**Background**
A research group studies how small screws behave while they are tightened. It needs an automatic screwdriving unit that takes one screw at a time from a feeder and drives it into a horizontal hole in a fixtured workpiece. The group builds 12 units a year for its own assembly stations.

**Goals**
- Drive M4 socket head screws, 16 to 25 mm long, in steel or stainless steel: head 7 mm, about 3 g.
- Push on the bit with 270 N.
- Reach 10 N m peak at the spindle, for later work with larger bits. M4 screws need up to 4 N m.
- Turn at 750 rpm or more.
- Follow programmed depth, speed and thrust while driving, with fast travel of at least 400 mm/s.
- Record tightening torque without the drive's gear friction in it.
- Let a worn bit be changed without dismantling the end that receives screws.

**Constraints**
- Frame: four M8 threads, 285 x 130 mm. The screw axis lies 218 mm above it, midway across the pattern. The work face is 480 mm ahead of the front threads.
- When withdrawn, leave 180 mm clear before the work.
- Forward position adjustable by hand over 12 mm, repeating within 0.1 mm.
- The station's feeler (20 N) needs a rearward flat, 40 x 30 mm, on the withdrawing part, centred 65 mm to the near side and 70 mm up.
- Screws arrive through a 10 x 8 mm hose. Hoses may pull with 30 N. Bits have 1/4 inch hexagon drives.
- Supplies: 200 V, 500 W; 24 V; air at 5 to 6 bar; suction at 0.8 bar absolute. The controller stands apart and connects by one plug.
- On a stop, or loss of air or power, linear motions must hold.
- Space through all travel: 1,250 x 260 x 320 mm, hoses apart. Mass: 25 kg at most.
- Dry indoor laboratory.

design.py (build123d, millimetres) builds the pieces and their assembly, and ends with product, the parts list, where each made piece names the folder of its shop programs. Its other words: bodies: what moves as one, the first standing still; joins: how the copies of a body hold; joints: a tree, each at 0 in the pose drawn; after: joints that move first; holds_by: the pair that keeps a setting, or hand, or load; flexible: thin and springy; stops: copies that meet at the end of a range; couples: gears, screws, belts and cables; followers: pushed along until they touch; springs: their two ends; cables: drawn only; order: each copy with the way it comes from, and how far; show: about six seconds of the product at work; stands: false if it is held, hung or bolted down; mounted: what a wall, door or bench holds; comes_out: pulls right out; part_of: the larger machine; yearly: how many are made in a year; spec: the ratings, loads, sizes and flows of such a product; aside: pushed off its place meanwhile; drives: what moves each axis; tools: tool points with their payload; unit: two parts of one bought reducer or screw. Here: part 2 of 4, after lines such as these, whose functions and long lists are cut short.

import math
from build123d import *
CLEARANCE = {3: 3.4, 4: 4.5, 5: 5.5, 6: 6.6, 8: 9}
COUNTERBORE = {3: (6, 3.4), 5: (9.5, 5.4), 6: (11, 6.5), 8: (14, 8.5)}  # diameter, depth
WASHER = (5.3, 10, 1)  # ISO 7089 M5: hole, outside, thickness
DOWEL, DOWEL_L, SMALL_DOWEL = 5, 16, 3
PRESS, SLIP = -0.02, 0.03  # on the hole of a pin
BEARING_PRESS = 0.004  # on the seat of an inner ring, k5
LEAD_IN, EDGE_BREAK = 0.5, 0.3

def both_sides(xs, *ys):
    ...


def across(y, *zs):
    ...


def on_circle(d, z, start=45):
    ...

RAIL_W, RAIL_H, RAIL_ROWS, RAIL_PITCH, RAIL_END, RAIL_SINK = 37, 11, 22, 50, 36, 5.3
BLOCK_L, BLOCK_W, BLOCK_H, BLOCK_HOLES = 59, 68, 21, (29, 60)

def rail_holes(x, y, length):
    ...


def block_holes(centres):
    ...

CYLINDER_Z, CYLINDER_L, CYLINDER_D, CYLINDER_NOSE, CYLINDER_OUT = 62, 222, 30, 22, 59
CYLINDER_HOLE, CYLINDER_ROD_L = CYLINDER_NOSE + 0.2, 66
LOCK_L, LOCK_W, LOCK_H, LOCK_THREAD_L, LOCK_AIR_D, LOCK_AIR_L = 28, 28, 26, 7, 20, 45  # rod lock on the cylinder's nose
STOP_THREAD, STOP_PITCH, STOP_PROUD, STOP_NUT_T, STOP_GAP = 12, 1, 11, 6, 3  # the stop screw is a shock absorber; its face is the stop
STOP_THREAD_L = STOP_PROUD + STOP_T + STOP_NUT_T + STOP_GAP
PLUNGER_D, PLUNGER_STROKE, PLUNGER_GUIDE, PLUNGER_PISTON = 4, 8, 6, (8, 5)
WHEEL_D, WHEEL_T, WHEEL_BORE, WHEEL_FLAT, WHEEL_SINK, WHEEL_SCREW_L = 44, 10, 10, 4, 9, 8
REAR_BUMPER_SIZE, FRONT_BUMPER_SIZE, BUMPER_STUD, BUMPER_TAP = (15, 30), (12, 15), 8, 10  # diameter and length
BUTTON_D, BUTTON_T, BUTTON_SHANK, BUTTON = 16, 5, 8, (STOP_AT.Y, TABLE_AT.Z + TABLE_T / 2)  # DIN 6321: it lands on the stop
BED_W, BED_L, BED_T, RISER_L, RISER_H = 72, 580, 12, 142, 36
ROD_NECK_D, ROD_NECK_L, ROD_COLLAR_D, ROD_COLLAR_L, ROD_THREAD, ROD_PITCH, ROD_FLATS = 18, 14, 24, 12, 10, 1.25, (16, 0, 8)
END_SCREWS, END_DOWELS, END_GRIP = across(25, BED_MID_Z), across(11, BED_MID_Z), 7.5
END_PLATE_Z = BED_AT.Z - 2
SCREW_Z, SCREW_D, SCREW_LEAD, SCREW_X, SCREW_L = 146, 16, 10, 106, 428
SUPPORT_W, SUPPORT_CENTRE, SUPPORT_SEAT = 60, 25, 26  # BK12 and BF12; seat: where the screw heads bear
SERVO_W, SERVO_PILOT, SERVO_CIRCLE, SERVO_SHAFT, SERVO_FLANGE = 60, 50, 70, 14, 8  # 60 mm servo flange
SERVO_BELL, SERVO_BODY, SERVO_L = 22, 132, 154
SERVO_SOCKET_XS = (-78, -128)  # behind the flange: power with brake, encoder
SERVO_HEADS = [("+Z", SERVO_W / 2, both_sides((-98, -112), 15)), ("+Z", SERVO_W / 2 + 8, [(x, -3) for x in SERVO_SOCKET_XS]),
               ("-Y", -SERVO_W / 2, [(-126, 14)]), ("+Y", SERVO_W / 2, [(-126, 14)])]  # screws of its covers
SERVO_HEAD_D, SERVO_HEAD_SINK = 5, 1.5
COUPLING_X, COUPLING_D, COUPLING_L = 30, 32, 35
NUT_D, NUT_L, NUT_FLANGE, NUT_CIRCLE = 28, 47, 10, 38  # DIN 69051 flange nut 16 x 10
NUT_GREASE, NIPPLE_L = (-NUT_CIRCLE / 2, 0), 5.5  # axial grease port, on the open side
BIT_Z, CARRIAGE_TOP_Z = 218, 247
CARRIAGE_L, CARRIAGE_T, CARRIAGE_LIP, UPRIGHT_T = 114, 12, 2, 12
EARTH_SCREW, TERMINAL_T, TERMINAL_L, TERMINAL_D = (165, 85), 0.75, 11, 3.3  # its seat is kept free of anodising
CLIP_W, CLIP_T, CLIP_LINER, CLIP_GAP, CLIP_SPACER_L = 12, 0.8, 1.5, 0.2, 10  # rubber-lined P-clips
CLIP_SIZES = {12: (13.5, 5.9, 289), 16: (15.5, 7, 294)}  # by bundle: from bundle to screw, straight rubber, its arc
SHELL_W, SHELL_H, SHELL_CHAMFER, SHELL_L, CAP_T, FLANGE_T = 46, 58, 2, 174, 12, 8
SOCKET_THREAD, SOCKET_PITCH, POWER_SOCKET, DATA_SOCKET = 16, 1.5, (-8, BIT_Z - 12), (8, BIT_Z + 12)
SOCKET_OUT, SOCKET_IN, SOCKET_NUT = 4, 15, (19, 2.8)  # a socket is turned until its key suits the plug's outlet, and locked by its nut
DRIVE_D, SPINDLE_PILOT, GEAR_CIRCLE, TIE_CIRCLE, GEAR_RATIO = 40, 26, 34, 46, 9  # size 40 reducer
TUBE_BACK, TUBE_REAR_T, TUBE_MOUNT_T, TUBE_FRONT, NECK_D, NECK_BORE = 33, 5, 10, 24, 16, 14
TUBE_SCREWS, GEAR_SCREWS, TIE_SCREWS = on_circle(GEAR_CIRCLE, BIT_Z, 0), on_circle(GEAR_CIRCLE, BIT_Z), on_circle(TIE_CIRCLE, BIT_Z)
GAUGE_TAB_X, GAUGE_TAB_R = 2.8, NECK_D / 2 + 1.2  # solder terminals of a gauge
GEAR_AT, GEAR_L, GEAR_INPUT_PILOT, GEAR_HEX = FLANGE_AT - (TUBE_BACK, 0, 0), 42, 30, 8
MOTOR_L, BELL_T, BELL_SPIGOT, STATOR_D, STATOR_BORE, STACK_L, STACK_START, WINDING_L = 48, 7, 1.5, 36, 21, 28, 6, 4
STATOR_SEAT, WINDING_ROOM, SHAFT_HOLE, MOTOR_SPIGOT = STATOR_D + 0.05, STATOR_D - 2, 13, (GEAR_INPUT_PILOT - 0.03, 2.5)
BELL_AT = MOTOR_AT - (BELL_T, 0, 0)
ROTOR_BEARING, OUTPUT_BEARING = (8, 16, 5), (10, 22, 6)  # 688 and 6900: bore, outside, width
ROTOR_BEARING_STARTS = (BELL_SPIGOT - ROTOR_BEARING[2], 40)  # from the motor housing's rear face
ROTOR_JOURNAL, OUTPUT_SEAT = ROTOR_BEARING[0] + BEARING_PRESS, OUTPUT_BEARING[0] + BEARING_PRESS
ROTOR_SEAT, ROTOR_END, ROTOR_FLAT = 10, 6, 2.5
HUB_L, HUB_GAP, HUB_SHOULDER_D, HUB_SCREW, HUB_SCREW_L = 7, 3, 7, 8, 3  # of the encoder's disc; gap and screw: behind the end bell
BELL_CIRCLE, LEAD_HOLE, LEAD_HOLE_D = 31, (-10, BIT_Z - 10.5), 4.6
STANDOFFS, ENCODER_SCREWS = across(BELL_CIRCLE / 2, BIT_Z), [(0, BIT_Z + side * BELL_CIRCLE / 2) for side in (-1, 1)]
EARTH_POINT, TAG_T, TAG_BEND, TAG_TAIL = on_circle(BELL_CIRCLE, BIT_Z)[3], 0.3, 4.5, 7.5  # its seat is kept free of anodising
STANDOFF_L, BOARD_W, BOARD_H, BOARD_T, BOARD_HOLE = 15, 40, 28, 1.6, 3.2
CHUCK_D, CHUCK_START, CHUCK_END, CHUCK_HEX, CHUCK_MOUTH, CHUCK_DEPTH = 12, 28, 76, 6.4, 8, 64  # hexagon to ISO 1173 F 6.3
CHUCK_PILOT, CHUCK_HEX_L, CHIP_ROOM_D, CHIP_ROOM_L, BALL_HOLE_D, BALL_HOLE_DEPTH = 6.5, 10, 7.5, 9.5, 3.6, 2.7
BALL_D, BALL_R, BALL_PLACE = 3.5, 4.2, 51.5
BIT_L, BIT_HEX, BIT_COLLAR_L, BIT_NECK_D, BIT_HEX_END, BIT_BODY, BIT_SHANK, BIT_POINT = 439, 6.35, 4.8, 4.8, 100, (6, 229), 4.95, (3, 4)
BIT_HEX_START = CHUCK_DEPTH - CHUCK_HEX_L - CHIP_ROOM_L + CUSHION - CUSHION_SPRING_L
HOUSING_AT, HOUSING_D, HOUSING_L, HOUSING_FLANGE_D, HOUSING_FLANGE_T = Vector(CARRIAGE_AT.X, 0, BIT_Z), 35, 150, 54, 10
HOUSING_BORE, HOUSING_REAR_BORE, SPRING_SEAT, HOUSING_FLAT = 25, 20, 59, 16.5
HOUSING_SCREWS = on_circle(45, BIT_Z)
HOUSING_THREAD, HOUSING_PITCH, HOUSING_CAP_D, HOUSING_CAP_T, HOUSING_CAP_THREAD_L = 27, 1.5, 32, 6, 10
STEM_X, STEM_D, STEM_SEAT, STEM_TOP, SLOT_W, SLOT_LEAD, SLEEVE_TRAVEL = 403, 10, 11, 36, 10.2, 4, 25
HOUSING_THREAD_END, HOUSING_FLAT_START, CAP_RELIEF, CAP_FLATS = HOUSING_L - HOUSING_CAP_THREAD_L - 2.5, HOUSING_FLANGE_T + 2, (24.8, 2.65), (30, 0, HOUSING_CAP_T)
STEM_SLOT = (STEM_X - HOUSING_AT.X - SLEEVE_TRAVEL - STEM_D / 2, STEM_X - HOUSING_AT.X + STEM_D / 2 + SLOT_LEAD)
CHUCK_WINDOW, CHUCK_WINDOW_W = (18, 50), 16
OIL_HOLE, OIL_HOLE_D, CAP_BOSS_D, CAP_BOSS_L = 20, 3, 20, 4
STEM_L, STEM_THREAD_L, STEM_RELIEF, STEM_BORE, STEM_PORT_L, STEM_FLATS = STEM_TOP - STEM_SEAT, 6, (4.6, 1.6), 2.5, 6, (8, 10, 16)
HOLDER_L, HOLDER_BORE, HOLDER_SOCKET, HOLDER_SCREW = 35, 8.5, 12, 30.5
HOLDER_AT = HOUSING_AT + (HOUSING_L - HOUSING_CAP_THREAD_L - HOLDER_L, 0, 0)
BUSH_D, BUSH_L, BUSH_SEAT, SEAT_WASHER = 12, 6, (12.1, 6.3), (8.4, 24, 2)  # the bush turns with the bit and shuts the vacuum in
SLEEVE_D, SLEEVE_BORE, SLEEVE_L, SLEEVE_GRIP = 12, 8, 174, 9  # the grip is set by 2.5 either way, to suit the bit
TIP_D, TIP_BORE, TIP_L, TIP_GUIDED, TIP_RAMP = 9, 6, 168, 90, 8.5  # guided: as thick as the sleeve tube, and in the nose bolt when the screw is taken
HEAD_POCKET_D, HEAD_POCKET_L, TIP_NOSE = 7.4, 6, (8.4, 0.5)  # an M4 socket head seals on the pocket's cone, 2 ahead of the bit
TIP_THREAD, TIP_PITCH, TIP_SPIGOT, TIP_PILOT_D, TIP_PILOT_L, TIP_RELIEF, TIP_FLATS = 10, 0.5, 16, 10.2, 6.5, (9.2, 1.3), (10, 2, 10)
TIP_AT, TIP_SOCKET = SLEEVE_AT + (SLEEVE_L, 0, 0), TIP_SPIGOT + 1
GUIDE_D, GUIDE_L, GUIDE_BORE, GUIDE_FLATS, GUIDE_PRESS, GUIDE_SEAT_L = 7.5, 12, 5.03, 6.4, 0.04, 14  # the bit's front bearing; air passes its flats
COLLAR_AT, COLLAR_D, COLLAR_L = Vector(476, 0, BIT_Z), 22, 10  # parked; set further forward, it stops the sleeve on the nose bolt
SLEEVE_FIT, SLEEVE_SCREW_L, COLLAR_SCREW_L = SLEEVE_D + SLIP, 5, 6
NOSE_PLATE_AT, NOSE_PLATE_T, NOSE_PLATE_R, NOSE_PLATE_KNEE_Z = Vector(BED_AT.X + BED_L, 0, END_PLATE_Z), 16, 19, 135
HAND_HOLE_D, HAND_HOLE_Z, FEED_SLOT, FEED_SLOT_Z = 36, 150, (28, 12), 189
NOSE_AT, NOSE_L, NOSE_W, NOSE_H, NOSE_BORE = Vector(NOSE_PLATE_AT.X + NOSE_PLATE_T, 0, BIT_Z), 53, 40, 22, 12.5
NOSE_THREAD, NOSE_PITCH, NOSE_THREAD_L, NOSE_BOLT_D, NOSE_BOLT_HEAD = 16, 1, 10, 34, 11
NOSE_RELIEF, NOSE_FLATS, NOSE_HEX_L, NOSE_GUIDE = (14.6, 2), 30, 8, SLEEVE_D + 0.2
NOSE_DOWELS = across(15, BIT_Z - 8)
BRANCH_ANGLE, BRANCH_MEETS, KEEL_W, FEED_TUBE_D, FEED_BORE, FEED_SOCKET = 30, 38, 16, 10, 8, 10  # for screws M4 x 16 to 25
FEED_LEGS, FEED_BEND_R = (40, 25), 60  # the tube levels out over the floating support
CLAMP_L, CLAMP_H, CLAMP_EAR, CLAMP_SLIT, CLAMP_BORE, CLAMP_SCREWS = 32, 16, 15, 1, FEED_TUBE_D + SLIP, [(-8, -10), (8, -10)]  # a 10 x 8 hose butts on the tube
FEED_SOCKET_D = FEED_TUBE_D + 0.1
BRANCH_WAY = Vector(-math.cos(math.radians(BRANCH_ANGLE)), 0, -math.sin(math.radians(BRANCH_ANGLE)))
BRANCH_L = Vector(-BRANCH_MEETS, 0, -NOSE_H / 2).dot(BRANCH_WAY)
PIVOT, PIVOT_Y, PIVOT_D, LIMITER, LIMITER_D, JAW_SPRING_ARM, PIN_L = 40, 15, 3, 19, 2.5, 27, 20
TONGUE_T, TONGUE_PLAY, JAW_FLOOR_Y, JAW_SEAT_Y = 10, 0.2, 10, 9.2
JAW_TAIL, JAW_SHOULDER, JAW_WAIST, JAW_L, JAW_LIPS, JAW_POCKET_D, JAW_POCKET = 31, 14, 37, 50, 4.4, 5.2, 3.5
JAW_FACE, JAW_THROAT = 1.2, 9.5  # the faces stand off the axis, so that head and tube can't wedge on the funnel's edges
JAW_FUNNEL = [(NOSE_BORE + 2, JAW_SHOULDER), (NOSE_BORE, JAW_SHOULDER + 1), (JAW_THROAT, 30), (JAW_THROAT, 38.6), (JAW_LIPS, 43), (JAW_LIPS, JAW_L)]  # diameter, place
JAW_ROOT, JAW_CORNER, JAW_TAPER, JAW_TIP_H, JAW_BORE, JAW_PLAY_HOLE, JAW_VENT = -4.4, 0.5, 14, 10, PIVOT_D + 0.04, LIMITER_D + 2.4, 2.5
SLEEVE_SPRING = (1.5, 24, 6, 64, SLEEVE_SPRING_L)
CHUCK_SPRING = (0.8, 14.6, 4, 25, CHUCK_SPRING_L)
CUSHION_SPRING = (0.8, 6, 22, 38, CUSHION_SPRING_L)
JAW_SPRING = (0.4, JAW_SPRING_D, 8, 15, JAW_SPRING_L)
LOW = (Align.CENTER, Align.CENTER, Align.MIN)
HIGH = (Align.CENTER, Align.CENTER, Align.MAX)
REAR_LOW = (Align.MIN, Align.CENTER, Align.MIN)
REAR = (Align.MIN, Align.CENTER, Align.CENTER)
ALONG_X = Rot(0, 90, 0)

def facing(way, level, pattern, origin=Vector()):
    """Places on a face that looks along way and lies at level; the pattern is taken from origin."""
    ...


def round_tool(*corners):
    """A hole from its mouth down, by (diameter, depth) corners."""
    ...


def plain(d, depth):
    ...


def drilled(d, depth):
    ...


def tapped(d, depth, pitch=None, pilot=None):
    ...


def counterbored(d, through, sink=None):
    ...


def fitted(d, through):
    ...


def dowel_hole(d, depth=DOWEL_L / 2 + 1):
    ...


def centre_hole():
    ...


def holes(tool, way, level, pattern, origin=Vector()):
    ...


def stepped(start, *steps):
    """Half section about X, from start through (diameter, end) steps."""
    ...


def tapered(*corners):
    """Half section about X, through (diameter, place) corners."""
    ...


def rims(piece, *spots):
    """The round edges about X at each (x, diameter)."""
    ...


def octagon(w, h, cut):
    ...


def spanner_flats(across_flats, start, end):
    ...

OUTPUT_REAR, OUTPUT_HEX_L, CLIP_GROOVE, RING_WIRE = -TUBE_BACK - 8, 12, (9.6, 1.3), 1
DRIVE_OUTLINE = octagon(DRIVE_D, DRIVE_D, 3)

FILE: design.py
def make_end_bell():
    end, (_, outer, wide) = BELL_T + BELL_SPIGOT, ROTOR_BEARING
    with BuildPart() as bell:
        with BuildSketch(Plane.YZ):
            Polygon(*DRIVE_OUTLINE, align=None)
        extrude(amount=BELL_T)
        revolve(stepped(BELL_T, (STATOR_D, end)), Axis.X)
        revolve(stepped(0, (SHAFT_HOLE, end - wide), (outer, end)), Axis.X, mode=Mode.SUBTRACT)
        chamfer(rims(bell, (0, SHAFT_HOLE), (end, STATOR_D), (end, outer)), EDGE_BREAK)
        holes(plain(CLEARANCE[3], BELL_T), "-X", 0, TIE_SCREWS, BELL_AT)
        holes(plain(3, end), "-X", 0, STANDOFFS + ENCODER_SCREWS + [EARTH_POINT], BELL_AT)
        holes(plain(LEAD_HOLE_D, end), "-X", 0, [LEAD_HOLE], BELL_AT)
    return bell.part


ROTOR_REAR, ROTOR_FRONT, ROTOR_COLLAR = -BELL_T - 11, MOTOR_L + 11, STACK_START + STACK_L + 1
HUB_SHOULDER, HUB_FLAT_END = -BELL_T - HUB_GAP, -BELL_T - HUB_SCREW + 3


def make_rotor_shaft():
    (rear, front), journal, wide = ROTOR_BEARING_STARTS, ROTOR_JOURNAL, ROTOR_BEARING[2]
    with BuildPart() as shaft:
        revolve(stepped(ROTOR_REAR, (ROTOR_END - 0.03, HUB_SHOULDER), (HUB_SHOULDER_D, rear - 1), (journal, rear + wide), (ROTOR_SEAT - 0.04, ROTOR_COLLAR),
                        (13, ROTOR_COLLAR + 3), (ROTOR_SEAT, front), (journal, front + wide + 1), (ROTOR_END - 0.03, ROTOR_FRONT)), Axis.X)
        chamfer(rims(shaft, (ROTOR_REAR, ROTOR_END - 0.03), (rear - 1, journal), (rear + wide, ROTOR_SEAT - 0.04), (front + wide + 1, journal), (ROTOR_FRONT, ROTOR_END - 0.03)), 0.3)
        for way, end in (("-X", ROTOR_REAR), ("+X", ROTOR_FRONT)):
            holes(centre_hole(), way, end, [(0, 0)])
        with Locations((MOTOR_L, 0, ROTOR_FLAT)):  # drives the sun pinion
            Box(20, ROTOR_END, ROTOR_END, align=REAR_LOW, mode=Mode.SUBTRACT)
        with Locations((ROTOR_REAR, 0, ROTOR_FLAT)):  # seat of the encoder's set screw
            Box(HUB_FLAT_END - ROTOR_REAR, ROTOR_END, ROTOR_END, align=REAR_LOW, mode=Mode.SUBTRACT)
    return shaft.part


def make_amplifier_board():
    with BuildPart() as board:
        with BuildSketch():
            Rectangle(BOARD_W, BOARD_H)
            with GridLocations(BELL_CIRCLE, 1, 2, 1):
                Circle(BOARD_HOLE / 2, mode=Mode.SUBTRACT)
        extrude(amount=BOARD_T)
    return board.part


# ======== vacuum sleeve

def make_sleeve_housing():
    with BuildPart() as housing:
        revolve(stepped(0, (HOUSING_FLANGE_D, HOUSING_FLANGE_T), (HOUSING_D, HOUSING_L)), Axis.X)
        revolve(stepped(0, (SPINDLE_PILOT, TUBE_FRONT - FLANGE_T - UPRIGHT_T + 0.1), (HOUSING_REAR_BORE, SPRING_SEAT), (HOUSING_BORE, HOUSING_THREAD_END - 2 * HOUSING_PITCH),
                        (HOUSING_THREAD - HOUSING_PITCH, HOUSING_THREAD_END), (HOUSING_THREAD, HOUSING_L)), Axis.X, mode=Mode.SUBTRACT)
        chamfer(rims(housing, (0, HOUSING_FLANGE_D), (0, SPINDLE_PILOT), (HOUSING_FLANGE_T, HOUSING_FLANGE_D), (HOUSING_L, HOUSING_D)), LEAD_IN)
        with Locations((HOUSING_FLAT_START, 0, HOUSING_FLAT)):
            Box(HOUSING_L, HOUSING_D, HOUSING_D, align=REAR_LOW, mode=Mode.SUBTRACT)
        with BuildSketch():  # guides the vacuum stem
            with Locations((sum(STEM_SLOT) / 2, 0)):
                SlotOverall(STEM_SLOT[1] - STEM_SLOT[0], SLOT_W)
        extrude(amount=HOUSING_D, mode=Mode.SUBTRACT)
        with BuildSketch(Plane.XZ):  # a finger reaches the chuck here
            with Locations((sum(CHUCK_WINDOW) / 2, 0)):
                SlotOverall(CHUCK_WINDOW[1] - CHUCK_WINDOW[0], CHUCK_WINDOW_W)
        extrude(amount=-HOUSING_D, mode=Mode.SUBTRACT)
        holes(plain(CLEARANCE[4], HOUSING_FLANGE_T), "-X", 0, HOUSING_SCREWS, HOUSING_AT)
        holes(plain(OIL_HOLE_D, HOUSING_FLAT), "+Z", HOUSING_FLAT, [(OIL_HOLE, 0)])  # over the chuck
    return housing.part


def make_housing_cap():
    start, end, (neck, relief) = -HOUSING_CAP_THREAD_L, HOUSING_CAP_T + CAP_BOSS_L, CAP_RELIEF
    with BuildPart() as cap:
        revolve(stepped(start, (HOUSING_THREAD, -relief), (neck, 0), (HOUSING_CAP_D, HOUSING_CAP_T), (CAP_BOSS_D, end)), Axis.X)
        chamfer(rims(cap, (start, HOUSING_THREAD), (HOUSING_CAP_T, HOUSING_CAP_D), (end, CAP_BOSS_D)), 1)
        holes(fitted(SLEEVE_D + 0.1, end - start), "-X", start, [(0, 0)])
        spanner_flats(*CAP_FLATS)
    return cap.part


def make_sleeve_holder():
    outer, stem = HOUSING_BORE - 0.06, [(STEM_X - HOLDER_AT.X, 0)]
    with BuildPart() as holder:
        revolve(stepped(0, (outer, HOLDER_L)), Axis.X)
        revolve(stepped(0, BUSH_SEAT, (HOLDER_BORE, HOLDER_L - HOLDER_SOCKET), (SLEEVE_FIT, HOLDER_L)), Axis.X, mode=Mode.SUBTRACT)
        chamfer(rims(holder, (0, outer), (HOLDER_L, outer), (0, BUSH_SEAT[0]), (HOLDER_L, SLEEVE_FIT)), LEAD_IN)
        holes(plain(STEM_D + 1, outer / 2 - STEM_SEAT), "+Z", outer / 2, stem)
        holes(plain(6, STEM_SEAT), "+Z", STEM_SEAT, stem)
        holes(plain(4, outer / 2), "+Z", outer / 2, [(HOLDER_SCREW, 0)])  # the key comes through the stem's slot
    return holder.part


def make_seal_bush():
    with BuildPart() as bush:
        revolve(stepped(0, (BUSH_D, BUSH_L)), Axis.X)
        chamfer(bush.edges().filter_by(GeomType.CIRCLE), EDGE_BREAK)
        with BuildSketch(Plane.YZ):  # ISO 1173 F 6.3
            RegularPolygon(CHUCK_HEX / 2, 6, major_radius=False)
        extrude(amount=BUSH_L, mode=Mode.SUBTRACT)
        holes(round_tool((CHUCK_PILOT + 2 * LEAD_IN, 0), (CHUCK_PILOT, LEAD_IN), (CHUCK_PILOT, BUSH_L)), "+X", BUSH_L, [(0, 0)])
    return bush.part


def make_vacuum_stem():
    neck, relief = STEM_RELIEF
    with BuildPart() as stem:
        revolve(stepped(-STEM_THREAD_L, (6, -relief), (neck, 0), (STEM_D, STEM_L)), Axis.X)
        chamfer(rims(stem, (-STEM_THREAD_L, 6), (STEM_L, STEM_D)), 0.6)
        holes(plain(STEM_BORE, STEM_L + STEM_THREAD_L), "+X", STEM_L, [(0, 0)])
        holes(tapped(5, STEM_PORT_L), "+X", STEM_L, [(0, 0)])  # M5 port
        spanner_flats(*STEM_FLATS)
    return stem.part


def make_sleeve_tube():
    with BuildPart() as tube:
        revolve(stepped(0, (SLEEVE_D, SLEEVE_L)), Axis.X)
        revolve(stepped(0, (SLEEVE_BORE, SLEEVE_L - TIP_PILOT_L - 0.5), (TIP_PILOT_D + SLIP, SLEEVE_L)), Axis.X, mode=Mode.SUBTRACT)
        chamfer(rims(tube, (0, SLEEVE_D)), LEAD_IN)
        chamfer(rims(tube, (SLEEVE_L, SLEEVE_D), (SLEEVE_L, TIP_PILOT_D + SLIP)), 0.2)
        holes(tapped(TIP_THREAD, TIP_SOCKET, TIP_PITCH), "+X", SLEEVE_L, [(0, 0)])
    return tube.part


def make_tip_tube():
    """A wear part: unscrewed, it comes out through the jaws with its bush, and the bit after it."""
    (neck, relief), (nose_d, nose_l) = TIP_RELIEF, TIP_NOSE
    with BuildPart() as tube:
        revolve(stepped(-TIP_SPIGOT, (TIP_THREAD, -TIP_PILOT_L - relief), (neck, -TIP_PILOT_L), (TIP_PILOT_D, 0)), Axis.X)
        revolve(tapered((SLEEVE_D, 0), (SLEEVE_D, TIP_GUIDED), (TIP_D, TIP_GUIDED + TIP_RAMP), (TIP_D, TIP_L - nose_l), (nose_d, TIP_L)), Axis.X)
        holes(plain(TIP_BORE, TIP_SPIGOT + TIP_L), "+X", TIP_L, [(0, 0)])
        holes(drilled(HEAD_POCKET_D, HEAD_POCKET_L), "+X", TIP_L, [(0, 0)])
        holes(drilled(GUIDE_D, GUIDE_SEAT_L), "-X", -TIP_SPIGOT, [(0, 0)])
        chamfer(rims(tube, (-TIP_SPIGOT, TIP_THREAD), (-TIP_SPIGOT, GUIDE_D), (TIP_L, HEAD_POCKET_D)), EDGE_BREAK)
        chamfer(rims(tube, (0, SLEEVE_D)), 0.2)
        spanner_flats(*TIP_FLATS)
    return tube.part


def make_guide_bush():
    with BuildPart() as bush:
        revolve(stepped(0, (GUIDE_D + GUIDE_PRESS, GUIDE_L)), Axis.X)
        revolve(stepped(0, (GUIDE_BORE, GUIDE_L)), Axis.X, mode=Mode.SUBTRACT)
        chamfer(rims(bush, (0, GUIDE_BORE), (GUIDE_L, GUIDE_D + GUIDE_PRESS)), EDGE_BREAK)
        with BuildSketch(Plane.YZ):
            Rectangle(GUIDE_FLATS, GUIDE_FLATS, rotation=45)
        extrude(amount=GUIDE_L, mode=Mode.INTERSECT)
    return bush.part


def make_depth_collar():
    with BuildPart() as collar:
        revolve(stepped(0, (COLLAR_D, COLLAR_L)), Axis.X)
        chamfer(collar.edges().filter_by(GeomType.CIRCLE), 0.8)
        holes(fitted(SLEEVE_FIT, COLLAR_L), "-X", 0, [(0, 0)])
        holes(plain(4, COLLAR_D / 2), "+Z", COLLAR_D / 2, [(COLLAR_L / 2, 0)])
    return collar.part


# ======== nose

def make_nose_plate():
    with BuildPart() as plate:
        with BuildSketch(Plane.YZ):
            with BuildLine():
                foot = Polyline((-BED_W / 2, NOSE_PLATE_KNEE_Z - END_PLATE_Z), (-BED_W / 2, 0), (BED_W / 2, 0), (BED_W / 2, NOSE_PLATE_KNEE_Z - END_PLATE_Z))
                rise = BIT_Z - NOSE_PLATE_KNEE_Z
                lean = math.asin(NOSE_PLATE_R / math.hypot(rise, BED_W / 2)) - math.atan2(BED_W / 2, rise)
                y, z = NOSE_PLATE_R * math.cos(lean), BIT_Z - END_PLATE_Z - NOSE_PLATE_R * math.sin(lean)
                Line(foot @ 1, (y, z))
                ThreePointArc((y, z), (0, BIT_Z - END_PLATE_Z + NOSE_PLATE_R), (-y, z))
                Line((-y, z), foot @ 0)
            make_face()
            with Locations((0, FEED_SLOT_Z - END_PLATE_Z)):  # way of the feed tube
                SlotOverall(*FEED_SLOT, rotation=90, mode=Mode.SUBTRACT)
            with Locations((0, HAND_HOLE_Z - END_PLATE_Z)):
                Circle(HAND_HOLE_D / 2, mode=Mode.SUBTRACT)
        extrude(amount=NOSE_PLATE_T)
        holes(fitted(NOSE_THREAD, NOSE_PLATE_T), "+X", NOSE_PLATE_T, [(0, BIT_Z)], NOSE_PLATE_AT)
        holes(counterbored(6, NOSE_PLATE_T, NOSE_PLATE_T - END_GRIP), "+X", NOSE_PLATE_T, END_SCREWS, NOSE_PLATE_AT)
        holes(fitted(DOWEL + SLIP, NOSE_PLATE_T), "+X", NOSE_PLATE_T, END_DOWELS, NOSE_PLATE_AT)
        holes(dowel_hole(SMALL_DOWEL + SLIP, 7), "+X", NOSE_PLATE_T, NOSE_DOWELS, NOSE_PLATE_AT)
    return plate.part


def make_nose_bolt():
    shank, neck, end = NOSE_THREAD - 0.03, NOSE_HEX_L - NOSE_BOLT_HEAD, NOSE_PLATE_T + NOSE_THREAD_L
    with BuildPart() as bolt:
        revolve(stepped(-NOSE_BOLT_HEAD, (NOSE_BOLT_D, neck), (24, 0), (shank, NOSE_PLATE_T - NOSE_RELIEF[1]), (NOSE_RELIEF[0], NOSE_PLATE_T), (shank, end)), Axis.X)
        chamfer(rims(bolt, (-NOSE_BOLT_HEAD, NOSE_BOLT_D), (neck, NOSE_BOLT_D), (end, shank)), 0.7)
        holes(fitted(NOSE_GUIDE, end + NOSE_BOLT_HEAD), "+X", end, [(0, 0)])  # guides the sleeve from before it takes the screw
        with BuildSketch(Plane.YZ.offset(-NOSE_BOLT_HEAD)):
            Circle(NOSE_BOLT_D)
            RegularPolygon(NOSE_FLATS / 2, 6, major_radius=False, rotation=30, mode=Mode.SUBTRACT)
        extrude(amount=NOSE_HEX_L, mode=Mode.SUBTRACT)
    return bolt.part


BRANCH_MOUTH = Plane(origin=Vector(BRANCH_MEETS, 0, 0) + BRANCH_WAY * BRANCH_L, x_dir=(0, 1, 0), z_dir=BRANCH_WAY)


def make_nose_body():
    down = Vector(-BRANCH_WAY.Z, 0, BRANCH_WAY.X)
    toe = BRANCH_MOUTH.origin + down * KEEL_W / 2
    heel = toe + BRANCH_WAY * ((-NOSE_H / 2 - toe.Z) / BRANCH_WAY.Z)
    slot = TONGUE_T + TONGUE_PLAY
    with BuildPart() as body:
        Box(NOSE_L, NOSE_W, NOSE_H, align=REAR)
        with BuildSketch(Plane.XZ):  # keel round the feed passage
            Polygon((0, -NOSE_H / 2), (toe.X, toe.Z), (heel.X, heel.Z), align=None)
        extrude(amount=KEEL_W / 2, both=True)
        fillet(body.edges().filter_by(Axis.Y).sort_by_distance(heel)[0], 9)
        with BuildSketch(Plane.XZ.offset(NOSE_W / 2), Plane.XZ.offset(-JAW_FLOOR_Y)):
            with Locations((NOSE_L, 0)):
                SlotCenterToCenter(2 * (NOSE_L - PIVOT + JAW_TAIL), slot)
        extrude(amount=JAW_FLOOR_Y - NOSE_W / 2, mode=Mode.SUBTRACT)
        holes(plain(NOSE_BORE, NOSE_L), "-X", 0, [(0, 0)])
        holes(tapped(NOSE_THREAD, NOSE_THREAD_L + 2, NOSE_PITCH), "-X", 0, [(0, 0)])
        holes(dowel_hole(SMALL_DOWEL + PRESS, 7), "-X", 0, NOSE_DOWELS, NOSE_AT)
        with Locations(BRANCH_MOUTH.location):
            add([plain(FEED_SOCKET_D, FEED_SOCKET), plain(FEED_BORE, BRANCH_L)], mode=Mode.SUBTRACT)
        holes(fitted(PIVOT_D + PRESS, NOSE_H), "+Z", NOSE_H / 2, both_sides((PIVOT,), PIVOT_Y))
        holes(fitted(LIMITER_D + PRESS, NOSE_H), "+Z", NOSE_H / 2, both_sides((PIVOT - LIMITER,), PIVOT_Y))
        for way, level in (("-Y", -JAW_FLOOR_Y), ("+Y", JAW_FLOOR_Y)):
            holes(plain(JAW_POCKET_D, JAW_FLOOR_Y - JAW_SEAT_Y), way, level, [(PIVOT - JAW_SPRING_ARM, 0)])
    return body.part


FEED_TUBE_AT, FEED_KNEE = NOSE_AT + BRANCH_MOUTH.offset(-FEED_SOCKET).origin, BRANCH_WAY * FEED_LEGS[0]
FEED_LEVEL = FEED_KNEE - Vector(math.sin(math.radians(BRANCH_ANGLE)), 0, 1 - math.cos(math.radians(BRANCH_ANGLE))) * FEED_BEND_R
FEED_INLET = FEED_LEVEL - (FEED_LEGS[1], 0, 0)
CLAMP_AT = FEED_TUBE_AT + FEED_INLET


def make_feed_tube():
    with BuildPart() as tube:
        with BuildLine() as path:
            Line((0, 0, 0), FEED_KNEE)
            TangentArc(FEED_KNEE, FEED_LEVEL, tangent=BRANCH_WAY)
            Line(FEED_LEVEL, FEED_INLET)
        with BuildSketch(Plane((0, 0, 0), z_dir=BRANCH_WAY)):
            Circle(FEED_TUBE_D / 2)
            Circle(FEED_BORE / 2, mode=Mode.SUBTRACT)
        sweep(path=path.line)
        holes(round_tool((FEED_BORE + 2 * LEAD_IN, 0), (FEED_BORE - 1, 2 * LEAD_IN)), "-X", FEED_INLET.X, [(0, FEED_INLET.Z)])  # no ledge faces the screw
    return tube.part


def make_hose_clamp():
    """Its front half grips the feed tube, its rear half the hose."""
    with BuildPart() as clamp:
        with BuildSketch(Plane.YZ):
            Circle(CLAMP_H / 2)
            Rectangle(CLAMP_EAR, CLAMP_H, align=(Align.MAX, Align.CENTER))
        extrude(amount=CLAMP_L / 2, both=True)
        holes(fitted(CLAMP_BORE, CLAMP_L), "+X", CLAMP_L / 2, [(0, 0)])
        holes(plain(4, CLAMP_H), "+Z", CLAMP_H / 2, CLAMP_SCREWS)
        holes(plain(CLEARANCE[4], CLAMP_H / 2), "+Z", CLAMP_H / 2, CLAMP_SCREWS)
        with Locations((0, -CLAMP_EAR / 2, 0)):
            Box(CLAMP_L, CLAMP_EAR, CLAMP_SLIT, mode=Mode.SUBTRACT)
            Box(CLAMP_SLIT, CLAMP_EAR, CLAMP_H, mode=Mode.SUBTRACT)
    return clamp.part


def make_jaw():
    """Drawn shut, about its pivot; the bit's axis lies PIVOT_Y toward -y. Turned over, it is the other jaw."""
    face, back = JAW_FACE - PIVOT_Y, NOSE_W / 2 - PIVOT_Y
    with BuildPart() as jaw:
        with BuildSketch() as plan:
            with BuildLine():
                Polyline((JAW_WAIST, -4.7), (JAW_L, face + 3.5), (JAW_L, face), (JAW_SHOULDER, face), (JAW_SHOULDER, JAW_ROOT), (0, JAW_ROOT),
                         (-JAW_TAIL, -1), (-JAW_TAIL, back), (0, back), (JAW_SHOULDER, back - 1))
                ThreePointArc((JAW_SHOULDER, back - 1), (26, 1), (JAW_WAIST, -4.7))
            make_face()
            fillet(plan.vertices().sort_by_distance((JAW_SHOULDER, JAW_ROOT, 0))[0], JAW_CORNER)
        extrude(amount=NOSE_H / 2, both=True)
        with BuildSketch(Plane.XZ) as side:
            Polygon((-JAW_TAIL, 0), (JAW_L, 0), (JAW_L, JAW_TIP_H / 2), (JAW_L - JAW_TAPER, NOSE_H / 2), (JAW_SHOULDER, NOSE_H / 2),
                    (JAW_SHOULDER, TONGUE_T / 2), (-JAW_TAIL, TONGUE_T / 2), align=None)
            fillet(side.vertices().sort_by_distance((JAW_SHOULDER, TONGUE_T / 2, 0))[0], JAW_CORNER)
            mirror(about=Plane.XZ)
        extrude(amount=NOSE_W, both=True, mode=Mode.INTERSECT)
        holes(round_tool(*((d, x - JAW_SHOULDER) for d, x in JAW_FUNNEL)), "-X", JAW_SHOULDER, [(-PIVOT_Y, 0)])
        holes(plain(JAW_BORE, NOSE_H), "+Z", NOSE_H / 2, [(0, 0)])
        holes(plain(JAW_PLAY_HOLE, NOSE_H), "+Z", NOSE_H / 2, [(-LIMITER, 1.2)])  # the second pin centres the shut jaw
        holes(plain(JAW_VENT, NOSE_H), "+Z", NOSE_H / 2, [(21, -1.5)])
        holes(plain(JAW_POCKET_D, JAW_POCKET + 2), "-Y", -2, [(-JAW_SPRING_ARM, 0)])
    return jaw.part


def coil(sizes):
    wire, outer, *_, length = sizes
    with BuildPart() as spring:
        Cylinder(outer / 2, length, align=LOW)
        Cylinder(outer / 2 - wire, length, align=LOW, mode=Mode.SUBTRACT)
    return spring.part


def make_sleeve_spring():
    return coil(SLEEVE_SPRING)


def make_chuck_spring():
    return coil(CHUCK_SPRING)


def make_cushion_spring():
    return coil(CUSHION_SPRING)


def make_jaw_spring():
    return coil(JAW_SPRING)


# ======== bought units

def rail_section(play):
    w, top = RAIL_W / 2 + play, RAIL_H + play
    half = [(w, 0), (w, 4.5), (w - 1.5, 6), (w - 1.5, 7.5), (w, 9), (w, top - 0.5), (w - 0.5, top)]
    return Plane.YZ * Face(Wire.make_polygon(half + [(-y, z) for y, z in half[::-1]]))


def make_rail(length):
    with BuildPart() as rail:
        extrude(rail_section(0), amount=length, dir=(1, 0, 0))
        holes(round_tool((7.5, 0), (7.5, RAIL_SINK), (4.5, RAIL_SINK), (4.5, RAIL_H)), "+Z", RAIL_H, rail_holes(0, 0, length))
    return rail.part


def nipple_head(flats, hexagon):
    """DIN 71412, on its seat."""
    with BuildPart() as head:
        with BuildSketch():
            RegularPolygon(flats / 2, 6, major_radius=False)
        extrude(amount=hexagon)
        with BuildSketch(Plane.XZ), Locations((0, hexagon)):
            Polygon((0, 0), (2.8, 0), (2.45, 1.4), (2.45, 2.8), (3.25, 3.8), (3.25, 4.9), (1.6, 7.5), (0, 7.5), align=None)
        revolve(axis=Axis.Z)
    return head.part


def make_grease_nipple():
    with BuildPart() as nipple:
        Cylinder(3, NIPPLE_L, align=HIGH)
        chamfer(nipple.edges().group_by(Axis.Z)[0], 0.6)
        add(nipple_head(7, 3))
    return nipple.part


def make_guide_block():
    with BuildPart() as block:
        with Locations((0, 0, BLOCK_H)):
            Box(43, BLOCK_W, 8, align=HIGH)
            Box(43, 54, BLOCK_H - 3, align=HIGH)
        with Locations((0, 0, 3)):  # end caps with their seals
            Box(BLOCK_L, 53, BLOCK_H - 4, align=LOW)
        with Locations(Pos(BLOCK_L / 2 - 4, -53 / 2, RAIL_H) * Rot(90, 0, 0)):  # grease nipple in the side of an end cap
            add(nipple_head(6, 1.5))
        extrude(rail_section(0.1), amount=BLOCK_L, dir=(1, 0, 0), both=True, mode=Mode.SUBTRACT)
        holes(plain(5, 8), "+Z", BLOCK_H, block_holes([(0, 0)]))
    return block.part


CYLINDER_ROOM = (24 - CYLINDER_L, -17)


def make_cylinder_body():
    rear, (start, end) = -CYLINDER_L, CYLINDER_ROOM
    with BuildPart() as body:
        revolve(stepped(rear - 12, (26, rear), (CYLINDER_D, start), (27, end), (CYLINDER_D, 0), (CYLINDER_NOSE, 22)), Axis.X)
        chamfer(rims(body, (rear - 12, 26)), 5)
        chamfer(rims(body, (rear, CYLINDER_D), (start, CYLINDER_D), (end, CYLINDER_D), (22, CYLINDER_NOSE)), 1)
        revolve(stepped(rear + 6, (4, start), (25, end), (ROD_THREAD + 0.1, 22)), Axis.X, mode=Mode.SUBTRACT)
        port = round_tool((9.73, 0), (9.73, 7), (3, 7), (3, CYLINDER_D / 2))  # G1/8
        holes(port, "+Z", CYLINDER_D / 2, [(rear + 10, 0)])
        holes(port, "-Z", -CYLINDER_D / 2, [(end / 2, 0)])  # underneath, where a fitting has room
    return body.part


def make_cylinder_rod():
    with BuildPart() as rod:
        revolve(stepped(CYLINDER_ROOM[0], (24.9, CYLINDER_ROOM[0] + 31), (ROD_THREAD, CYLINDER_ROD_L)), Axis.X)
        chamfer(rims(rod, (CYLINDER_ROD_L, ROD_THREAD)), 0.8)
    return rod.part


def make_rod_lock():
    air = [(LOCK_L - LOCK_AIR_D / 2 - 1, 0)]
    with BuildPart() as lock:
        Box(LOCK_L, LOCK_W, LOCK_H, align=REAR)
        with Locations(*facing("+Y", 0, air)):  # air releases it
            Cylinder(LOCK_AIR_D / 2, LOCK_AIR_L, align=LOW)
        revolve(stepped(0, (CYLINDER_NOSE, LOCK_THREAD_L), (ROD_THREAD + 0.1, LOCK_L)), Axis.X, mode=Mode.SUBTRACT)  # ISO 6432 nose
        holes(plain(5, 5), "+Y", LOCK_AIR_L, air)  # M5 port
    return lock.part


def make_shock_absorber():
    end, tail, (piston_d, piston_l) = STOP_THREAD_L + WHEEL_T, WHEEL_BORE - 0.04, PLUNGER_PISTON
    with BuildPart() as body:
        revolve(stepped(0, (STOP_THREAD, STOP_THREAD_L), (tail, end)), Axis.X)
        chamfer(rims(body, (0, STOP_THREAD), (STOP_THREAD_L, STOP_THREAD), (end, tail)), 0.6)
        revolve(stepped(0, (PLUNGER_D + 0.1, PLUNGER_GUIDE), (piston_d + 0.1, PLUNGER_GUIDE + piston_l + PLUNGER_STROKE)), Axis.X, mode=Mode.SUBTRACT)
        with Locations(*[(end, 0, side * (WHEEL_FLAT + 1)) for side in (-1, 1)]):  # spanner flats; the handwheel's set screw bears on one
            Box(2 * WHEEL_T - 4, WHEEL_BORE, 2, mode=Mode.SUBTRACT)
    return body.part


def make_plunger():
    with BuildPart() as plunger:
        revolve(stepped(-PLUNGER_STROKE, (PLUNGER_D, PLUNGER_GUIDE), (PLUNGER_PISTON[0], PLUNGER_GUIDE + PLUNGER_PISTON[1])), Axis.X)
        chamfer(rims(plunger, (-PLUNGER_STROKE, PLUNGER_D)), EDGE_BREAK)
    return plunger.part


def make_rest_button():
    with BuildPart() as button:
        revolve(stepped(-BUTTON_SHANK, (BUTTON_SHANK + 0.015, 0), (BUTTON_D, BUTTON_T)), Axis.X)
        chamfer(rims(button, (-BUTTON_SHANK, BUTTON_SHANK + 0.015), (BUTTON_T, BUTTON_D)), LEAD_IN)
    return button.part


def make_nut(d, flats, thick):
    with BuildPart() as nut:
        with BuildSketch():
            RegularPolygon(flats / 2, 6, major_radius=False)
            Circle(d / 2, mode=Mode.SUBTRACT)
        extrude(amount=thick)
    return nut.part


def make_bumper(d, length):
    with BuildPart() as bumper:
        Cylinder(d / 2, length, align=LOW)
        fillet(bumper.faces().sort_by(Axis.Z)[-1].edges(), 1.5)
        Cylinder(2.5, BUMPER_STUD, align=HIGH)
    return bumper.part


def make_ball_screw():
    track = SCREW_D / 2 + 0.6
    with BuildPart() as turn:
        with BuildSketch(Plane.XZ):
            with Locations((track, 0)):
                Circle(2.4)
        sweep(path=Edge.make_helix(SCREW_LEAD, SCREW_LEAD, track), is_frenet=True)
    with BuildPart() as screw:
        revolve(stepped(-55, (10, -38), (12, 0), (SCREW_D, SCREW_L), (10 + BEARING_PRESS, SCREW_L + 8), (9.6, SCREW_L + 9.1), (10, SCREW_L + 11)), Axis.X)
        chamfer(rims(screw, (-55, 10), (-38, 12), (SCREW_L + 11, 10)), LEAD_IN)
        with Locations(*[Pos(4 + k * SCREW_LEAD) * ALONG_X for k in range(SCREW_L // SCREW_LEAD)]):
            add(turn.part, mode=Mode.SUBTRACT)
    return screw.part


def make_ball_nut():
    with BuildPart() as nut:
        revolve(stepped(-NUT_FLANGE, (48, 0), (NUT_D - 0.02, NUT_L)), Axis.X)
        chamfer(rims(nut, (NUT_L, NUT_D - 0.02)), 0.8)
        Box(3 * NUT_L, 48, 40, mode=Mode.INTERSECT)
        revolve(stepped(-NUT_FLANGE, (22, 1 - NUT_FLANGE), (SCREW_D + 0.1, NUT_L - 1), (22, NUT_L)), Axis.X, mode=Mode.SUBTRACT)
        holes(plain(CLEARANCE[5], NUT_FLANGE), "+X", 0, on_circle(NUT_CIRCLE, 0) + [(NUT_CIRCLE / 2, 0)])
        holes(plain(6, NIPPLE_L + 2), "-X", -NUT_FLANGE, [NUT_GREASE])
    return nut.part

def make_support(x, length, screws, *bore):
    with BuildPart() as support:
        with Locations((0, 0, -SUPPORT_CENTRE)):
            Box(length, SUPPORT_W, SUPPORT_SEAT + COUNTERBORE[6][1], align=REAR_LOW)
            Box(length, 34, 43, align=REAR_LOW)
        chamfer(support.edges().filter_by(Axis.X).group_by(Axis.Z)[-1], 1)
        revolve(stepped(0, *bore), Axis.X, mode=Mode.SUBTRACT)
        holes(counterbored(6, 40), "+Z", SUPPORT_SEAT + COUNTERBORE[6][1] - SUPPORT_CENTRE, screws, Vector(x, 0, 0))
    return support.part


def make_support_cover():
    with BuildPart() as cover:
        with BuildSketch(Plane.YZ):
            RectangleRounded(34, 34, 2)
        extrude(amount=-4)
        revolve(stepped(0, (28, 6)), Axis.X)
        revolve(stepped(-4, (23.5, 6)), Axis.X, mode=Mode.SUBTRACT)
    return cover.part


def make_ring(inside, outside, width):
    with BuildPart() as ring:
        Cylinder(outside / 2, width, align=LOW)
        Cylinder(inside / 2, width, align=LOW, mode=Mode.SUBTRACT)
        chamfer(ring.edges().filter_by(GeomType.CIRCLE), 0.3)
    return ring.part


def make_bearing(bore, outside, width):
    """Inner ring, and outer ring with balls and seals."""
    race = bore + 0.32 * (outside - bore)
    return make_ring(bore, race, width), make_ring(race + 0.1, outside, width)


def make_coupling():
    with BuildPart() as coupling:
        revolve(stepped(0, (COUPLING_D, 11), (24, 13.5), (COUPLING_D, 21.5), (24, 24), (COUPLING_D, COUPLING_L)), Axis.X)
        chamfer(rims(coupling, (0, COUPLING_D), (COUPLING_L, COUPLING_D)), LEAD_IN)
        revolve(stepped(0, (SERVO_SHAFT, COUPLING_L / 2), (10, COUPLING_L)), Axis.X, mode=Mode.SUBTRACT)
        for x in (5, COUPLING_L - 5):  # slit and clamp screw of each hub
            with Locations((x, -COUPLING_D / 2, 0)):
                Box(10, COUPLING_D, 1, mode=Mode.SUBTRACT)
            holes(round_tool((6, 0), (6, 10), (2.5, 10), (2.5, 12)), "+Z", COUPLING_D / 2, [(x, -11)])
    return coupling.part


def servo_section(x):
    with BuildSketch(Plane.YZ.offset(x)) as section:
        Polygon(*octagon(SERVO_W, SERVO_W, 9), align=None)
        with Locations(*on_circle(SERVO_CIRCLE + 1, 0)):  # room for the flange screws
            Circle(5.5, mode=Mode.SUBTRACT)
    return section.sketch


def make_servo_flange():
    with BuildPart() as flange:
        with BuildSketch(Plane.YZ):
            RectangleRounded(SERVO_W, SERVO_W, 4)
        extrude(amount=-SERVO_FLANGE)
        extrude(servo_section(-SERVO_BELL), amount=SERVO_BELL - SERVO_FLANGE)
        revolve(stepped(0, (SERVO_PILOT - 0.02, 3)), Axis.X)
        chamfer(rims(flange, (3, SERVO_PILOT - 0.02)), LEAD_IN)
        holes(plain(SERVO_SHAFT + 0.1, SERVO_BELL + 3), "+X", 3, [(0, 0)])
        holes(plain(CLEARANCE[5], SERVO_FLANGE), "+X", 0, on_circle(SERVO_CIRCLE, 0))
    return flange.part


def make_servo_case():
    top = SERVO_W / 2
    with BuildPart() as case:
        extrude(servo_section(-SERVO_BODY), amount=SERVO_BODY - SERVO_BELL)
        revolve(stepped(-SERVO_L, (52, -SERVO_BODY)), Axis.X)  # encoder cover
        fillet(rims(case, (-SERVO_L, 52)), 4)
        for x in SERVO_SOCKET_XS:
            with BuildSketch(Plane.XY.offset(top - 10)):
                with Locations((x, 4)):
                    RectangleRounded(20, 24, 4)
            extrude(amount=18)
        chamfer(case.edges().group_by(Axis.Z)[-1], 1.5)
        for face in SERVO_HEADS:
            holes(plain(SERVO_HEAD_D, SERVO_HEAD_SINK), *face)
    return case.part


def make_servo_head():
    with BuildPart() as head:
        with Locations((0, 0, -SERVO_HEAD_SINK)):
            Cylinder(SERVO_HEAD_D / 2 - 0.1, SERVO_HEAD_SINK + 0.5, align=LOW)
        fillet(head.faces().sort_by(Axis.Z)[-1].edges(), 0.5)
        with BuildSketch():
            RegularPolygon(1, 6, major_radius=False)
        extrude(amount=0.7, both=True, mode=Mode.SUBTRACT)
    return head.part


def make_servo_shaft():
    with BuildPart() as shaft:
        revolve(stepped(1 - SERVO_BELL, (SERVO_SHAFT, 30)), Axis.X)
        chamfer(rims(shaft, (30, SERVO_SHAFT)), LEAD_IN)
    return shaft.part


def make_reducer_housing():
    with BuildPart() as housing:
        with BuildSketch(Plane.YZ.offset(-GEAR_L)):
            Polygon(*DRIVE_OUTLINE, align=None)
        extrude(amount=12)
        revolve(stepped(12 - GEAR_L, (DRIVE_D - 0.2, 0), (SPINDLE_PILOT - 0.02, 2)), Axis.X)
        chamfer(rims(housing, (2, SPINDLE_PILOT - 0.02)), LEAD_IN)
        revolve(stepped(-GEAR_L, (GEAR_INPUT_PILOT, -8), (16.1, 2)), Axis.X, mode=Mode.SUBTRACT)
        holes(plain(3, 7), "+X", 0, on_circle(GEAR_CIRCLE, 0))
        holes(plain(3, 7), "-X", -GEAR_L, on_circle(TIE_CIRCLE, 0))
    return housing.part


def make_reducer_carrier():
    with BuildPart() as carrier:
        revolve(stepped(-29, (GEAR_INPUT_PILOT - 0.5, -8.1), (16, 2)), Axis.X)
        holes(plain(8.1, 16), "-X", -29, [(0, 0)])
        with BuildSketch(Plane.YZ.offset(2)):
            RegularPolygon(GEAR_HEX / 2, 6, major_radius=False)
        extrude(amount=-11, mode=Mode.SUBTRACT)
    return carrier.part


def make_reducer_sun():
    with BuildPart() as sun:
        revolve(stepped(1 - GEAR_L, (12.5, -29.1), (8, -14)), Axis.X)
        with BuildSketch(Plane.YZ.offset(1 - GEAR_L)):
            Circle(ROTOR_END / 2)
            with Locations((0, ROTOR_FLAT + 0.02)):
                Rectangle(ROTOR_END, ROTOR_END, align=(Align.CENTER, Align.MIN), mode=Mode.SUBTRACT)
        extrude(amount=10.5, mode=Mode.SUBTRACT)
    return sun.part


def make_stator():
    with BuildPart() as stator:
        revolve(stepped(-WINDING_L, (STATOR_D - 3, 0), (STATOR_D, STACK_L), (STATOR_D - 3, STACK_L + WINDING_L)), Axis.X)
        revolve(stepped(-WINDING_L, (STATOR_BORE + 2, 0), (STATOR_BORE, STACK_L), (STATOR_BORE + 2, STACK_L + WINDING_L)), Axis.X, mode=Mode.SUBTRACT)
        chamfer(rims(stator, (-WINDING_L, STATOR_D - 3), (STACK_L + WINDING_L, STATOR_D - 3)), 1)
        with BuildSketch(Plane.YZ):  # slot mouths
            with PolarLocations(STATOR_BORE / 2, 9):
                Rectangle(1.6, 1.2)
        extrude(amount=STACK_L, mode=Mode.SUBTRACT)
    return stator.part


def make_rotor():
    with BuildPart() as rotor:
        with BuildSketch(Plane.YZ.offset(-1)):
            Circle(STATOR_BORE / 2 - 0.4)
            Circle(ROTOR_SEAT / 2, mode=Mode.SUBTRACT)
            with PolarLocations(STATOR_BORE / 2, 6):  # between the magnets
                Rectangle(4, 0.6, mode=Mode.SUBTRACT)
        extrude(amount=STACK_L + 2)
    return rotor.part


def make_encoder_reader():
    with BuildPart() as reader:
        with BuildSketch(Plane.YZ):
            Circle(12)
            SlotCenterToCenter(BELL_CIRCLE, 7, rotation=90)
            Circle(5, mode=Mode.SUBTRACT)
        extrude(amount=-2)
        with BuildSketch(Plane.YZ.offset(-2)):  # the optical fork straddles the disc
            with Locations((7.5, 7.5)):
                Rectangle(7, 8, rotation=45)
        extrude(amount=-8)
        revolve(stepped(-5.8, (21, -4)), Axis.X, mode=Mode.SUBTRACT)
        revolve(stepped(0, (SHAFT_HOLE - 0.03, 2)), Axis.X)  # pilot
        revolve(stepped(0, (10, 2)), Axis.X, mode=Mode.SUBTRACT)
        holes(plain(CLEARANCE[3], 2), "+X", 0, ENCODER_SCREWS, BELL_AT)
    return reader.part


def make_encoder_disc():
    rear = -HUB_GAP - HUB_L
    with BuildPart() as disc:
        revolve(stepped(rear, (2 * (ROTOR_FLAT + HUB_SCREW_L), -5.2), (20, -4.6), (9, -HUB_GAP)), Axis.X)
        revolve(stepped(rear, (ROTOR_END, -HUB_GAP)), Axis.X, mode=Mode.SUBTRACT)
        holes(plain(3, ROTOR_FLAT + HUB_SCREW_L), "+Z", ROTOR_FLAT + HUB_SCREW_L, [(-HUB_SCREW, 0)])
    return disc.part


def make_strain_gauge():
    with BuildPart() as gauge:
        revolve(stepped(-4, (NECK_D + 0.6, 4)), Axis.X)
        revolve(stepped(-4, (NECK_D + 0.04, 4)), Axis.X, mode=Mode.SUBTRACT)
        Box(8, 7, NECK_D, align=LOW, mode=Mode.INTERSECT)
        with Locations((GAUGE_TAB_X, 0, GAUGE_TAB_R)):
            Box(2, 3, 1.1, align=HIGH)
    return gauge.part


def make_bit():
    key, key_l = BIT_POINT
    with BuildPart() as bit:
        revolve(stepped(0, (BIT_HEX, BIT_COLLAR_L), (BIT_NECK_D, BIT_HEX_START), BIT_BODY, (BIT_SHANK, BIT_L - key_l)), Axis.X)
        chamfer(rims(bit, (BIT_COLLAR_L, BIT_HEX), (BIT_L - key_l, BIT_SHANK)), 0.75)  # the chuck's ball holds the collar by this flank
        chamfer(rims(bit, (0, BIT_HEX)), EDGE_BREAK)
        with BuildSketch(Plane.YZ.offset(BIT_HEX_START)):  # ISO 1173 E 6.3; it slides in chuck and seal bush
            RegularPolygon(BIT_HEX / 2, 6, major_radius=False)
        extrude(amount=BIT_HEX_END - BIT_HEX_START)
        with BuildSketch(Plane.YZ.offset(BIT_L)):
            RegularPolygon(key / 2, 6, major_radius=False)
        extrude(amount=-key_l)
    return bit.part


def make_washer(hole, outside, thick):
    with BuildPart() as washer:
        Cylinder(outside / 2, thick, align=LOW)
        Hole(hole / 2)
    return washer.part


def make_p_clip(bundle):
    reach = CLIP_SIZES[bundle][0]
    loop, bend, end, upper = bundle / 2 + CLIP_LINER + CLIP_T / 2, 1.5 + CLIP_T / 2, reach + CLIP_W / 2, 1.5 * CLIP_T + CLIP_GAP
    fall = math.degrees(math.asin((loop + CLIP_T / 2 - upper - bend) / (loop + bend)))
    knee = (loop + bend) * math.cos(math.radians(fall))
    with BuildPart() as clip:
        with BuildLine(Plane.XZ) as path:
            Line((end, CLIP_T / 2), (0, CLIP_T / 2))
            CenterArc((0, loop + CLIP_T / 2), loop, -90, -270 - fall)
            CenterArc((knee, upper + bend), bend, 180 - fall, 90 + fall)
            Line((knee, upper), (end, upper))
        with BuildSketch(Plane(origin=(end, 0, CLIP_T / 2), x_dir=(0, 1, 0), z_dir=(-1, 0, 0))):
            Rectangle(CLIP_W, CLIP_T)
        sweep(path=path.line)
        with Locations((reach, 0)):
            Hole(WASHER[0] / 2)
        fillet(clip.edges().filter_by(Axis.Z).group_by(Axis.X)[-1], 0.4 * CLIP_W)
    return clip.part


def make_clip_liner(bundle):
    _, run, arc = CLIP_SIZES[bundle]
    with BuildPart() as liner:
        with BuildSketch(Plane.YZ) as channel:  # it grips the band's edges
            with Locations((0, CLIP_LINER / 2)):
                Rectangle(CLIP_W + 2.4, 2 * CLIP_T + CLIP_LINER)
            with Locations((0, CLIP_T / 2)):
                Rectangle(CLIP_W + 0.1, CLIP_T + 0.1, mode=Mode.SUBTRACT)
            with Locations((0, -0.5)):
                Rectangle(CLIP_W - 4, 1.2, mode=Mode.SUBTRACT)
        extrude(amount=run)
        revolve(channel.sketch, axis=Axis((0, 0, bundle / 2 + CLIP_LINER + CLIP_T), (0, 1, 0)), revolution_arc=arc)
        split(bisect_by=Plane.XY)  # the screw presses the lips flat
    return liner.part


def clip_place(bundle, foot):
    return foot.location * Pos(-CLIP_SIZES[bundle][0])


def clip_seat(clip, washers=0):
    """On the upper leg, or on the washer over it."""
    return clip[1].offset(2 * CLIP_T + CLIP_GAP + washers * WASHER[2]).location


def make_ring_terminal():
    with BuildPart() as terminal:
        with BuildSketch():
            Circle(4)
            Rectangle(7, 2.8, align=(Align.MIN, Align.CENTER))
            Circle(4.3 / 2, mode=Mode.SUBTRACT)
        extrude(amount=TERMINAL_T)
        with BuildSketch(Plane.YZ.offset(TERMINAL_L)), Locations((0, TERMINAL_D / 2)):
            Circle(TERMINAL_D / 2)
            Circle(TERMINAL_D / 2 - TERMINAL_T - 0.05, mode=Mode.SUBTRACT)
        extrude(amount=-4.8)
    return terminal.part


def make_solder_tag():
    with BuildPart() as tag:
        with BuildSketch():
            Circle(2.75)
            Rectangle(TAG_BEND, 3, align=(Align.MIN, Align.CENTER))
            Circle(1.6, mode=Mode.SUBTRACT)
        extrude(amount=TAG_T)
        with BuildSketch(Plane.YZ.offset(TAG_BEND)):
            Rectangle(3, TAG_TAIL - 1.5, align=(Align.CENTER, Align.MIN))
            with Locations((0, TAG_TAIL - 1.5)):
                Circle(1.5)
                Circle(0.7, mode=Mode.SUBTRACT)
        extrude(amount=-TAG_T)
    return tag.part


def make_circlip():
    with BuildPart() as clip:
        with BuildSketch():
            with Locations((0, 0.4)):
                Circle(6.2)
            with Locations((0, -5.4)):
                RectangleRounded(8.4, 4, 1)
            Circle(4.8, mode=Mode.SUBTRACT)
            Rectangle(2.4, 9, align=(Align.CENTER, Align.MAX), mode=Mode.SUBTRACT)
            with Locations(*across(2.7, -5.9)):
                Circle(0.75, mode=Mode.SUBTRACT)
        extrude(amount=1)
    return clip.part


def make_snap_ring():
    with BuildPart() as ring:
        Torus(CHUCK_D / 2, RING_WIRE / 2, major_angle=330)
    return ring.part


def make_ball():
    with BuildPart() as ball:
        Sphere(BALL_D / 2)
    return ball.part


HEXAGON_STANDOFF_MALE_M = 3  # both threads, major diameter
HEXAGON_STANDOFF_MALE_PITCH = 0.5  # thread pitch
HEXAGON_STANDOFF_MALE_L = 15  # length of the hexagon, the height that it gives
HEXAGON_STANDOFF_MALE_STUD = 6  # stud length
HEXAGON_STANDOFF_MALE_AF = 5.5  # width across flats
HEXAGON_STANDOFF_MALE_DEPTH = 6  # female thread depth


def make_hexagon_standoff_male_standoff():
    up, down = (Align.CENTER, Align.CENTER, Align.MIN), (Align.CENTER, Align.CENTER, Align.MAX)
    with BuildPart() as standoff:
        Cylinder(0.59 * HEXAGON_STANDOFF_MALE_AF, HEXAGON_STANDOFF_MALE_L, align=up)
        chamfer(standoff.edges().filter_by(GeomType.CIRCLE), 0.08 * HEXAGON_STANDOFF_MALE_AF)  # turned ends, which cut the hexagon's corners
        with BuildSketch():
            RegularPolygon(HEXAGON_STANDOFF_MALE_AF / 2, 6, major_radius=False, rotation=30)
        extrude(amount=HEXAGON_STANDOFF_MALE_L, mode=Mode.INTERSECT)
        with Locations((0, 0, HEXAGON_STANDOFF_MALE_L)):
            Cylinder(HEXAGON_STANDOFF_MALE_M / 2, HEXAGON_STANDOFF_MALE_DEPTH, align=down, mode=Mode.SUBTRACT)  # female thread, at its major diameter
        Cylinder(HEXAGON_STANDOFF_MALE_M / 2 - 0.65 * HEXAGON_STANDOFF_MALE_PITCH, 1.5 * HEXAGON_STANDOFF_MALE_PITCH, align=down)  # undercut
        with Locations((0, 0, -1.5 * HEXAGON_STANDOFF_MALE_PITCH)):
            Cylinder(HEXAGON_STANDOFF_MALE_M / 2, HEXAGON_STANDOFF_MALE_STUD - 1.5 * HEXAGON_STANDOFF_MALE_PITCH, align=down)  # stud
        chamfer(standoff.edges().group_by(Axis.Z)[0], 0.6 * HEXAGON_STANDOFF_MALE_PITCH)
    return standoff.part


PUSH_IN_FITTING_TUBE = 6  # tube outside diameter
PUSH_IN_FITTING_D = 5  # thread diameter, major
PUSH_IN_FITTING_PITCH = 0.8  # thread pitch
PUSH_IN_FITTING_LT = 4  # thread length
PUSH_IN_FITTING_HEX = 12  # width across flats
PUSH_IN_FITTING_HEX_H = 4  # height of the hexagon
PUSH_IN_FITTING_BODY = 11.8  # body diameter
PUSH_IN_FITTING_H = 16.5  # height of the body over the seat
PUSH_IN_FITTING_COLLAR = 2.5  # height of the release collar over the body
PUSH_IN_FITTING_INSERT = 17  # depth that the tube goes in, from the collar's top
PUSH_IN_FITTING_ORIFICE = 2.5  # narrowest bore


def make_push_in_fitting_body():
    up, down = (Align.CENTER, Align.CENTER, Align.MIN), (Align.CENTER, Align.CENTER, Align.MAX)
    with BuildPart() as body:
        Cylinder(PUSH_IN_FITTING_BODY / 2, PUSH_IN_FITTING_H, align=up)
        chamfer(body.faces().sort_by(Axis.Z)[-1].edges(), 0.6)
        with BuildSketch():
            RegularPolygon(PUSH_IN_FITTING_HEX / 2, 6, major_radius=False)
        extrude(amount=PUSH_IN_FITTING_HEX_H)
        Cylinder(PUSH_IN_FITTING_D / 2, PUSH_IN_FITTING_LT, align=down)
        chamfer(body.faces().sort_by(Axis.Z)[0].edges(), PUSH_IN_FITTING_PITCH * 0.6)
        Cylinder(PUSH_IN_FITTING_ORIFICE / 2, 2 * PUSH_IN_FITTING_H + 2 * PUSH_IN_FITTING_LT, mode=Mode.SUBTRACT)
        with Locations((0, 0, PUSH_IN_FITTING_H)):
            Cylinder(PUSH_IN_FITTING_TUBE / 2 + 0.1, PUSH_IN_FITTING_INSERT - PUSH_IN_FITTING_COLLAR, align=down, mode=Mode.SUBTRACT)  # the tube stops here
            Cylinder(PUSH_IN_FITTING_TUBE / 2 + 1, 6, align=down, mode=Mode.SUBTRACT)  # room for the collar's sleeve
    return body.part


def make_push_in_fitting_collar():
    up = (Align.CENTER, Align.CENTER, Align.MIN)
    with BuildPart() as collar:
        with Locations((0, 0, PUSH_IN_FITTING_H - 4.5)):
            Cylinder(PUSH_IN_FITTING_TUBE / 2 + 0.95, 4.5 + PUSH_IN_FITTING_COLLAR, align=up)
        with Locations((0, 0, PUSH_IN_FITTING_H + 1.1)):
            Cylinder(PUSH_IN_FITTING_TUBE / 2 + 2, PUSH_IN_FITTING_COLLAR - 1.1, align=up)
        chamfer(collar.faces().sort_by(Axis.Z)[-1].edges(), 0.3)
        with Locations((0, 0, PUSH_IN_FITTING_H)):
            Cylinder(PUSH_IN_FITTING_TUBE / 2 + 0.1, 20, mode=Mode.SUBTRACT)
    return collar.part


def make_socket():
    with BuildPart() as socket:
        with Locations((0, 0, SOCKET_OUT)):
            Cylinder(SOCKET_THREAD / 2, SOCKET_OUT + SOCKET_IN, align=HIGH)
        chamfer(socket.edges().filter_by(GeomType.CIRCLE), 0.4)
        holes(plain(12, 9), "+Z", SOCKET_OUT, [(0, 0)])
        with Locations((0, 0, -SOCKET_IN)):  # solder ends
            with PolarLocations(2.75, 4):
                Cylinder(0.6, 3, align=HIGH)
    return socket.part


PLUG_TURN, PLUG_ARM, PLUG_NUT_L, PLUG_CORE, CABLE_D = 15, 24, 8, 7, 6  # the spindle's plugs
POWER_DROOP, DATA_DROOP = 12, 35  # degrees by which their arms point down
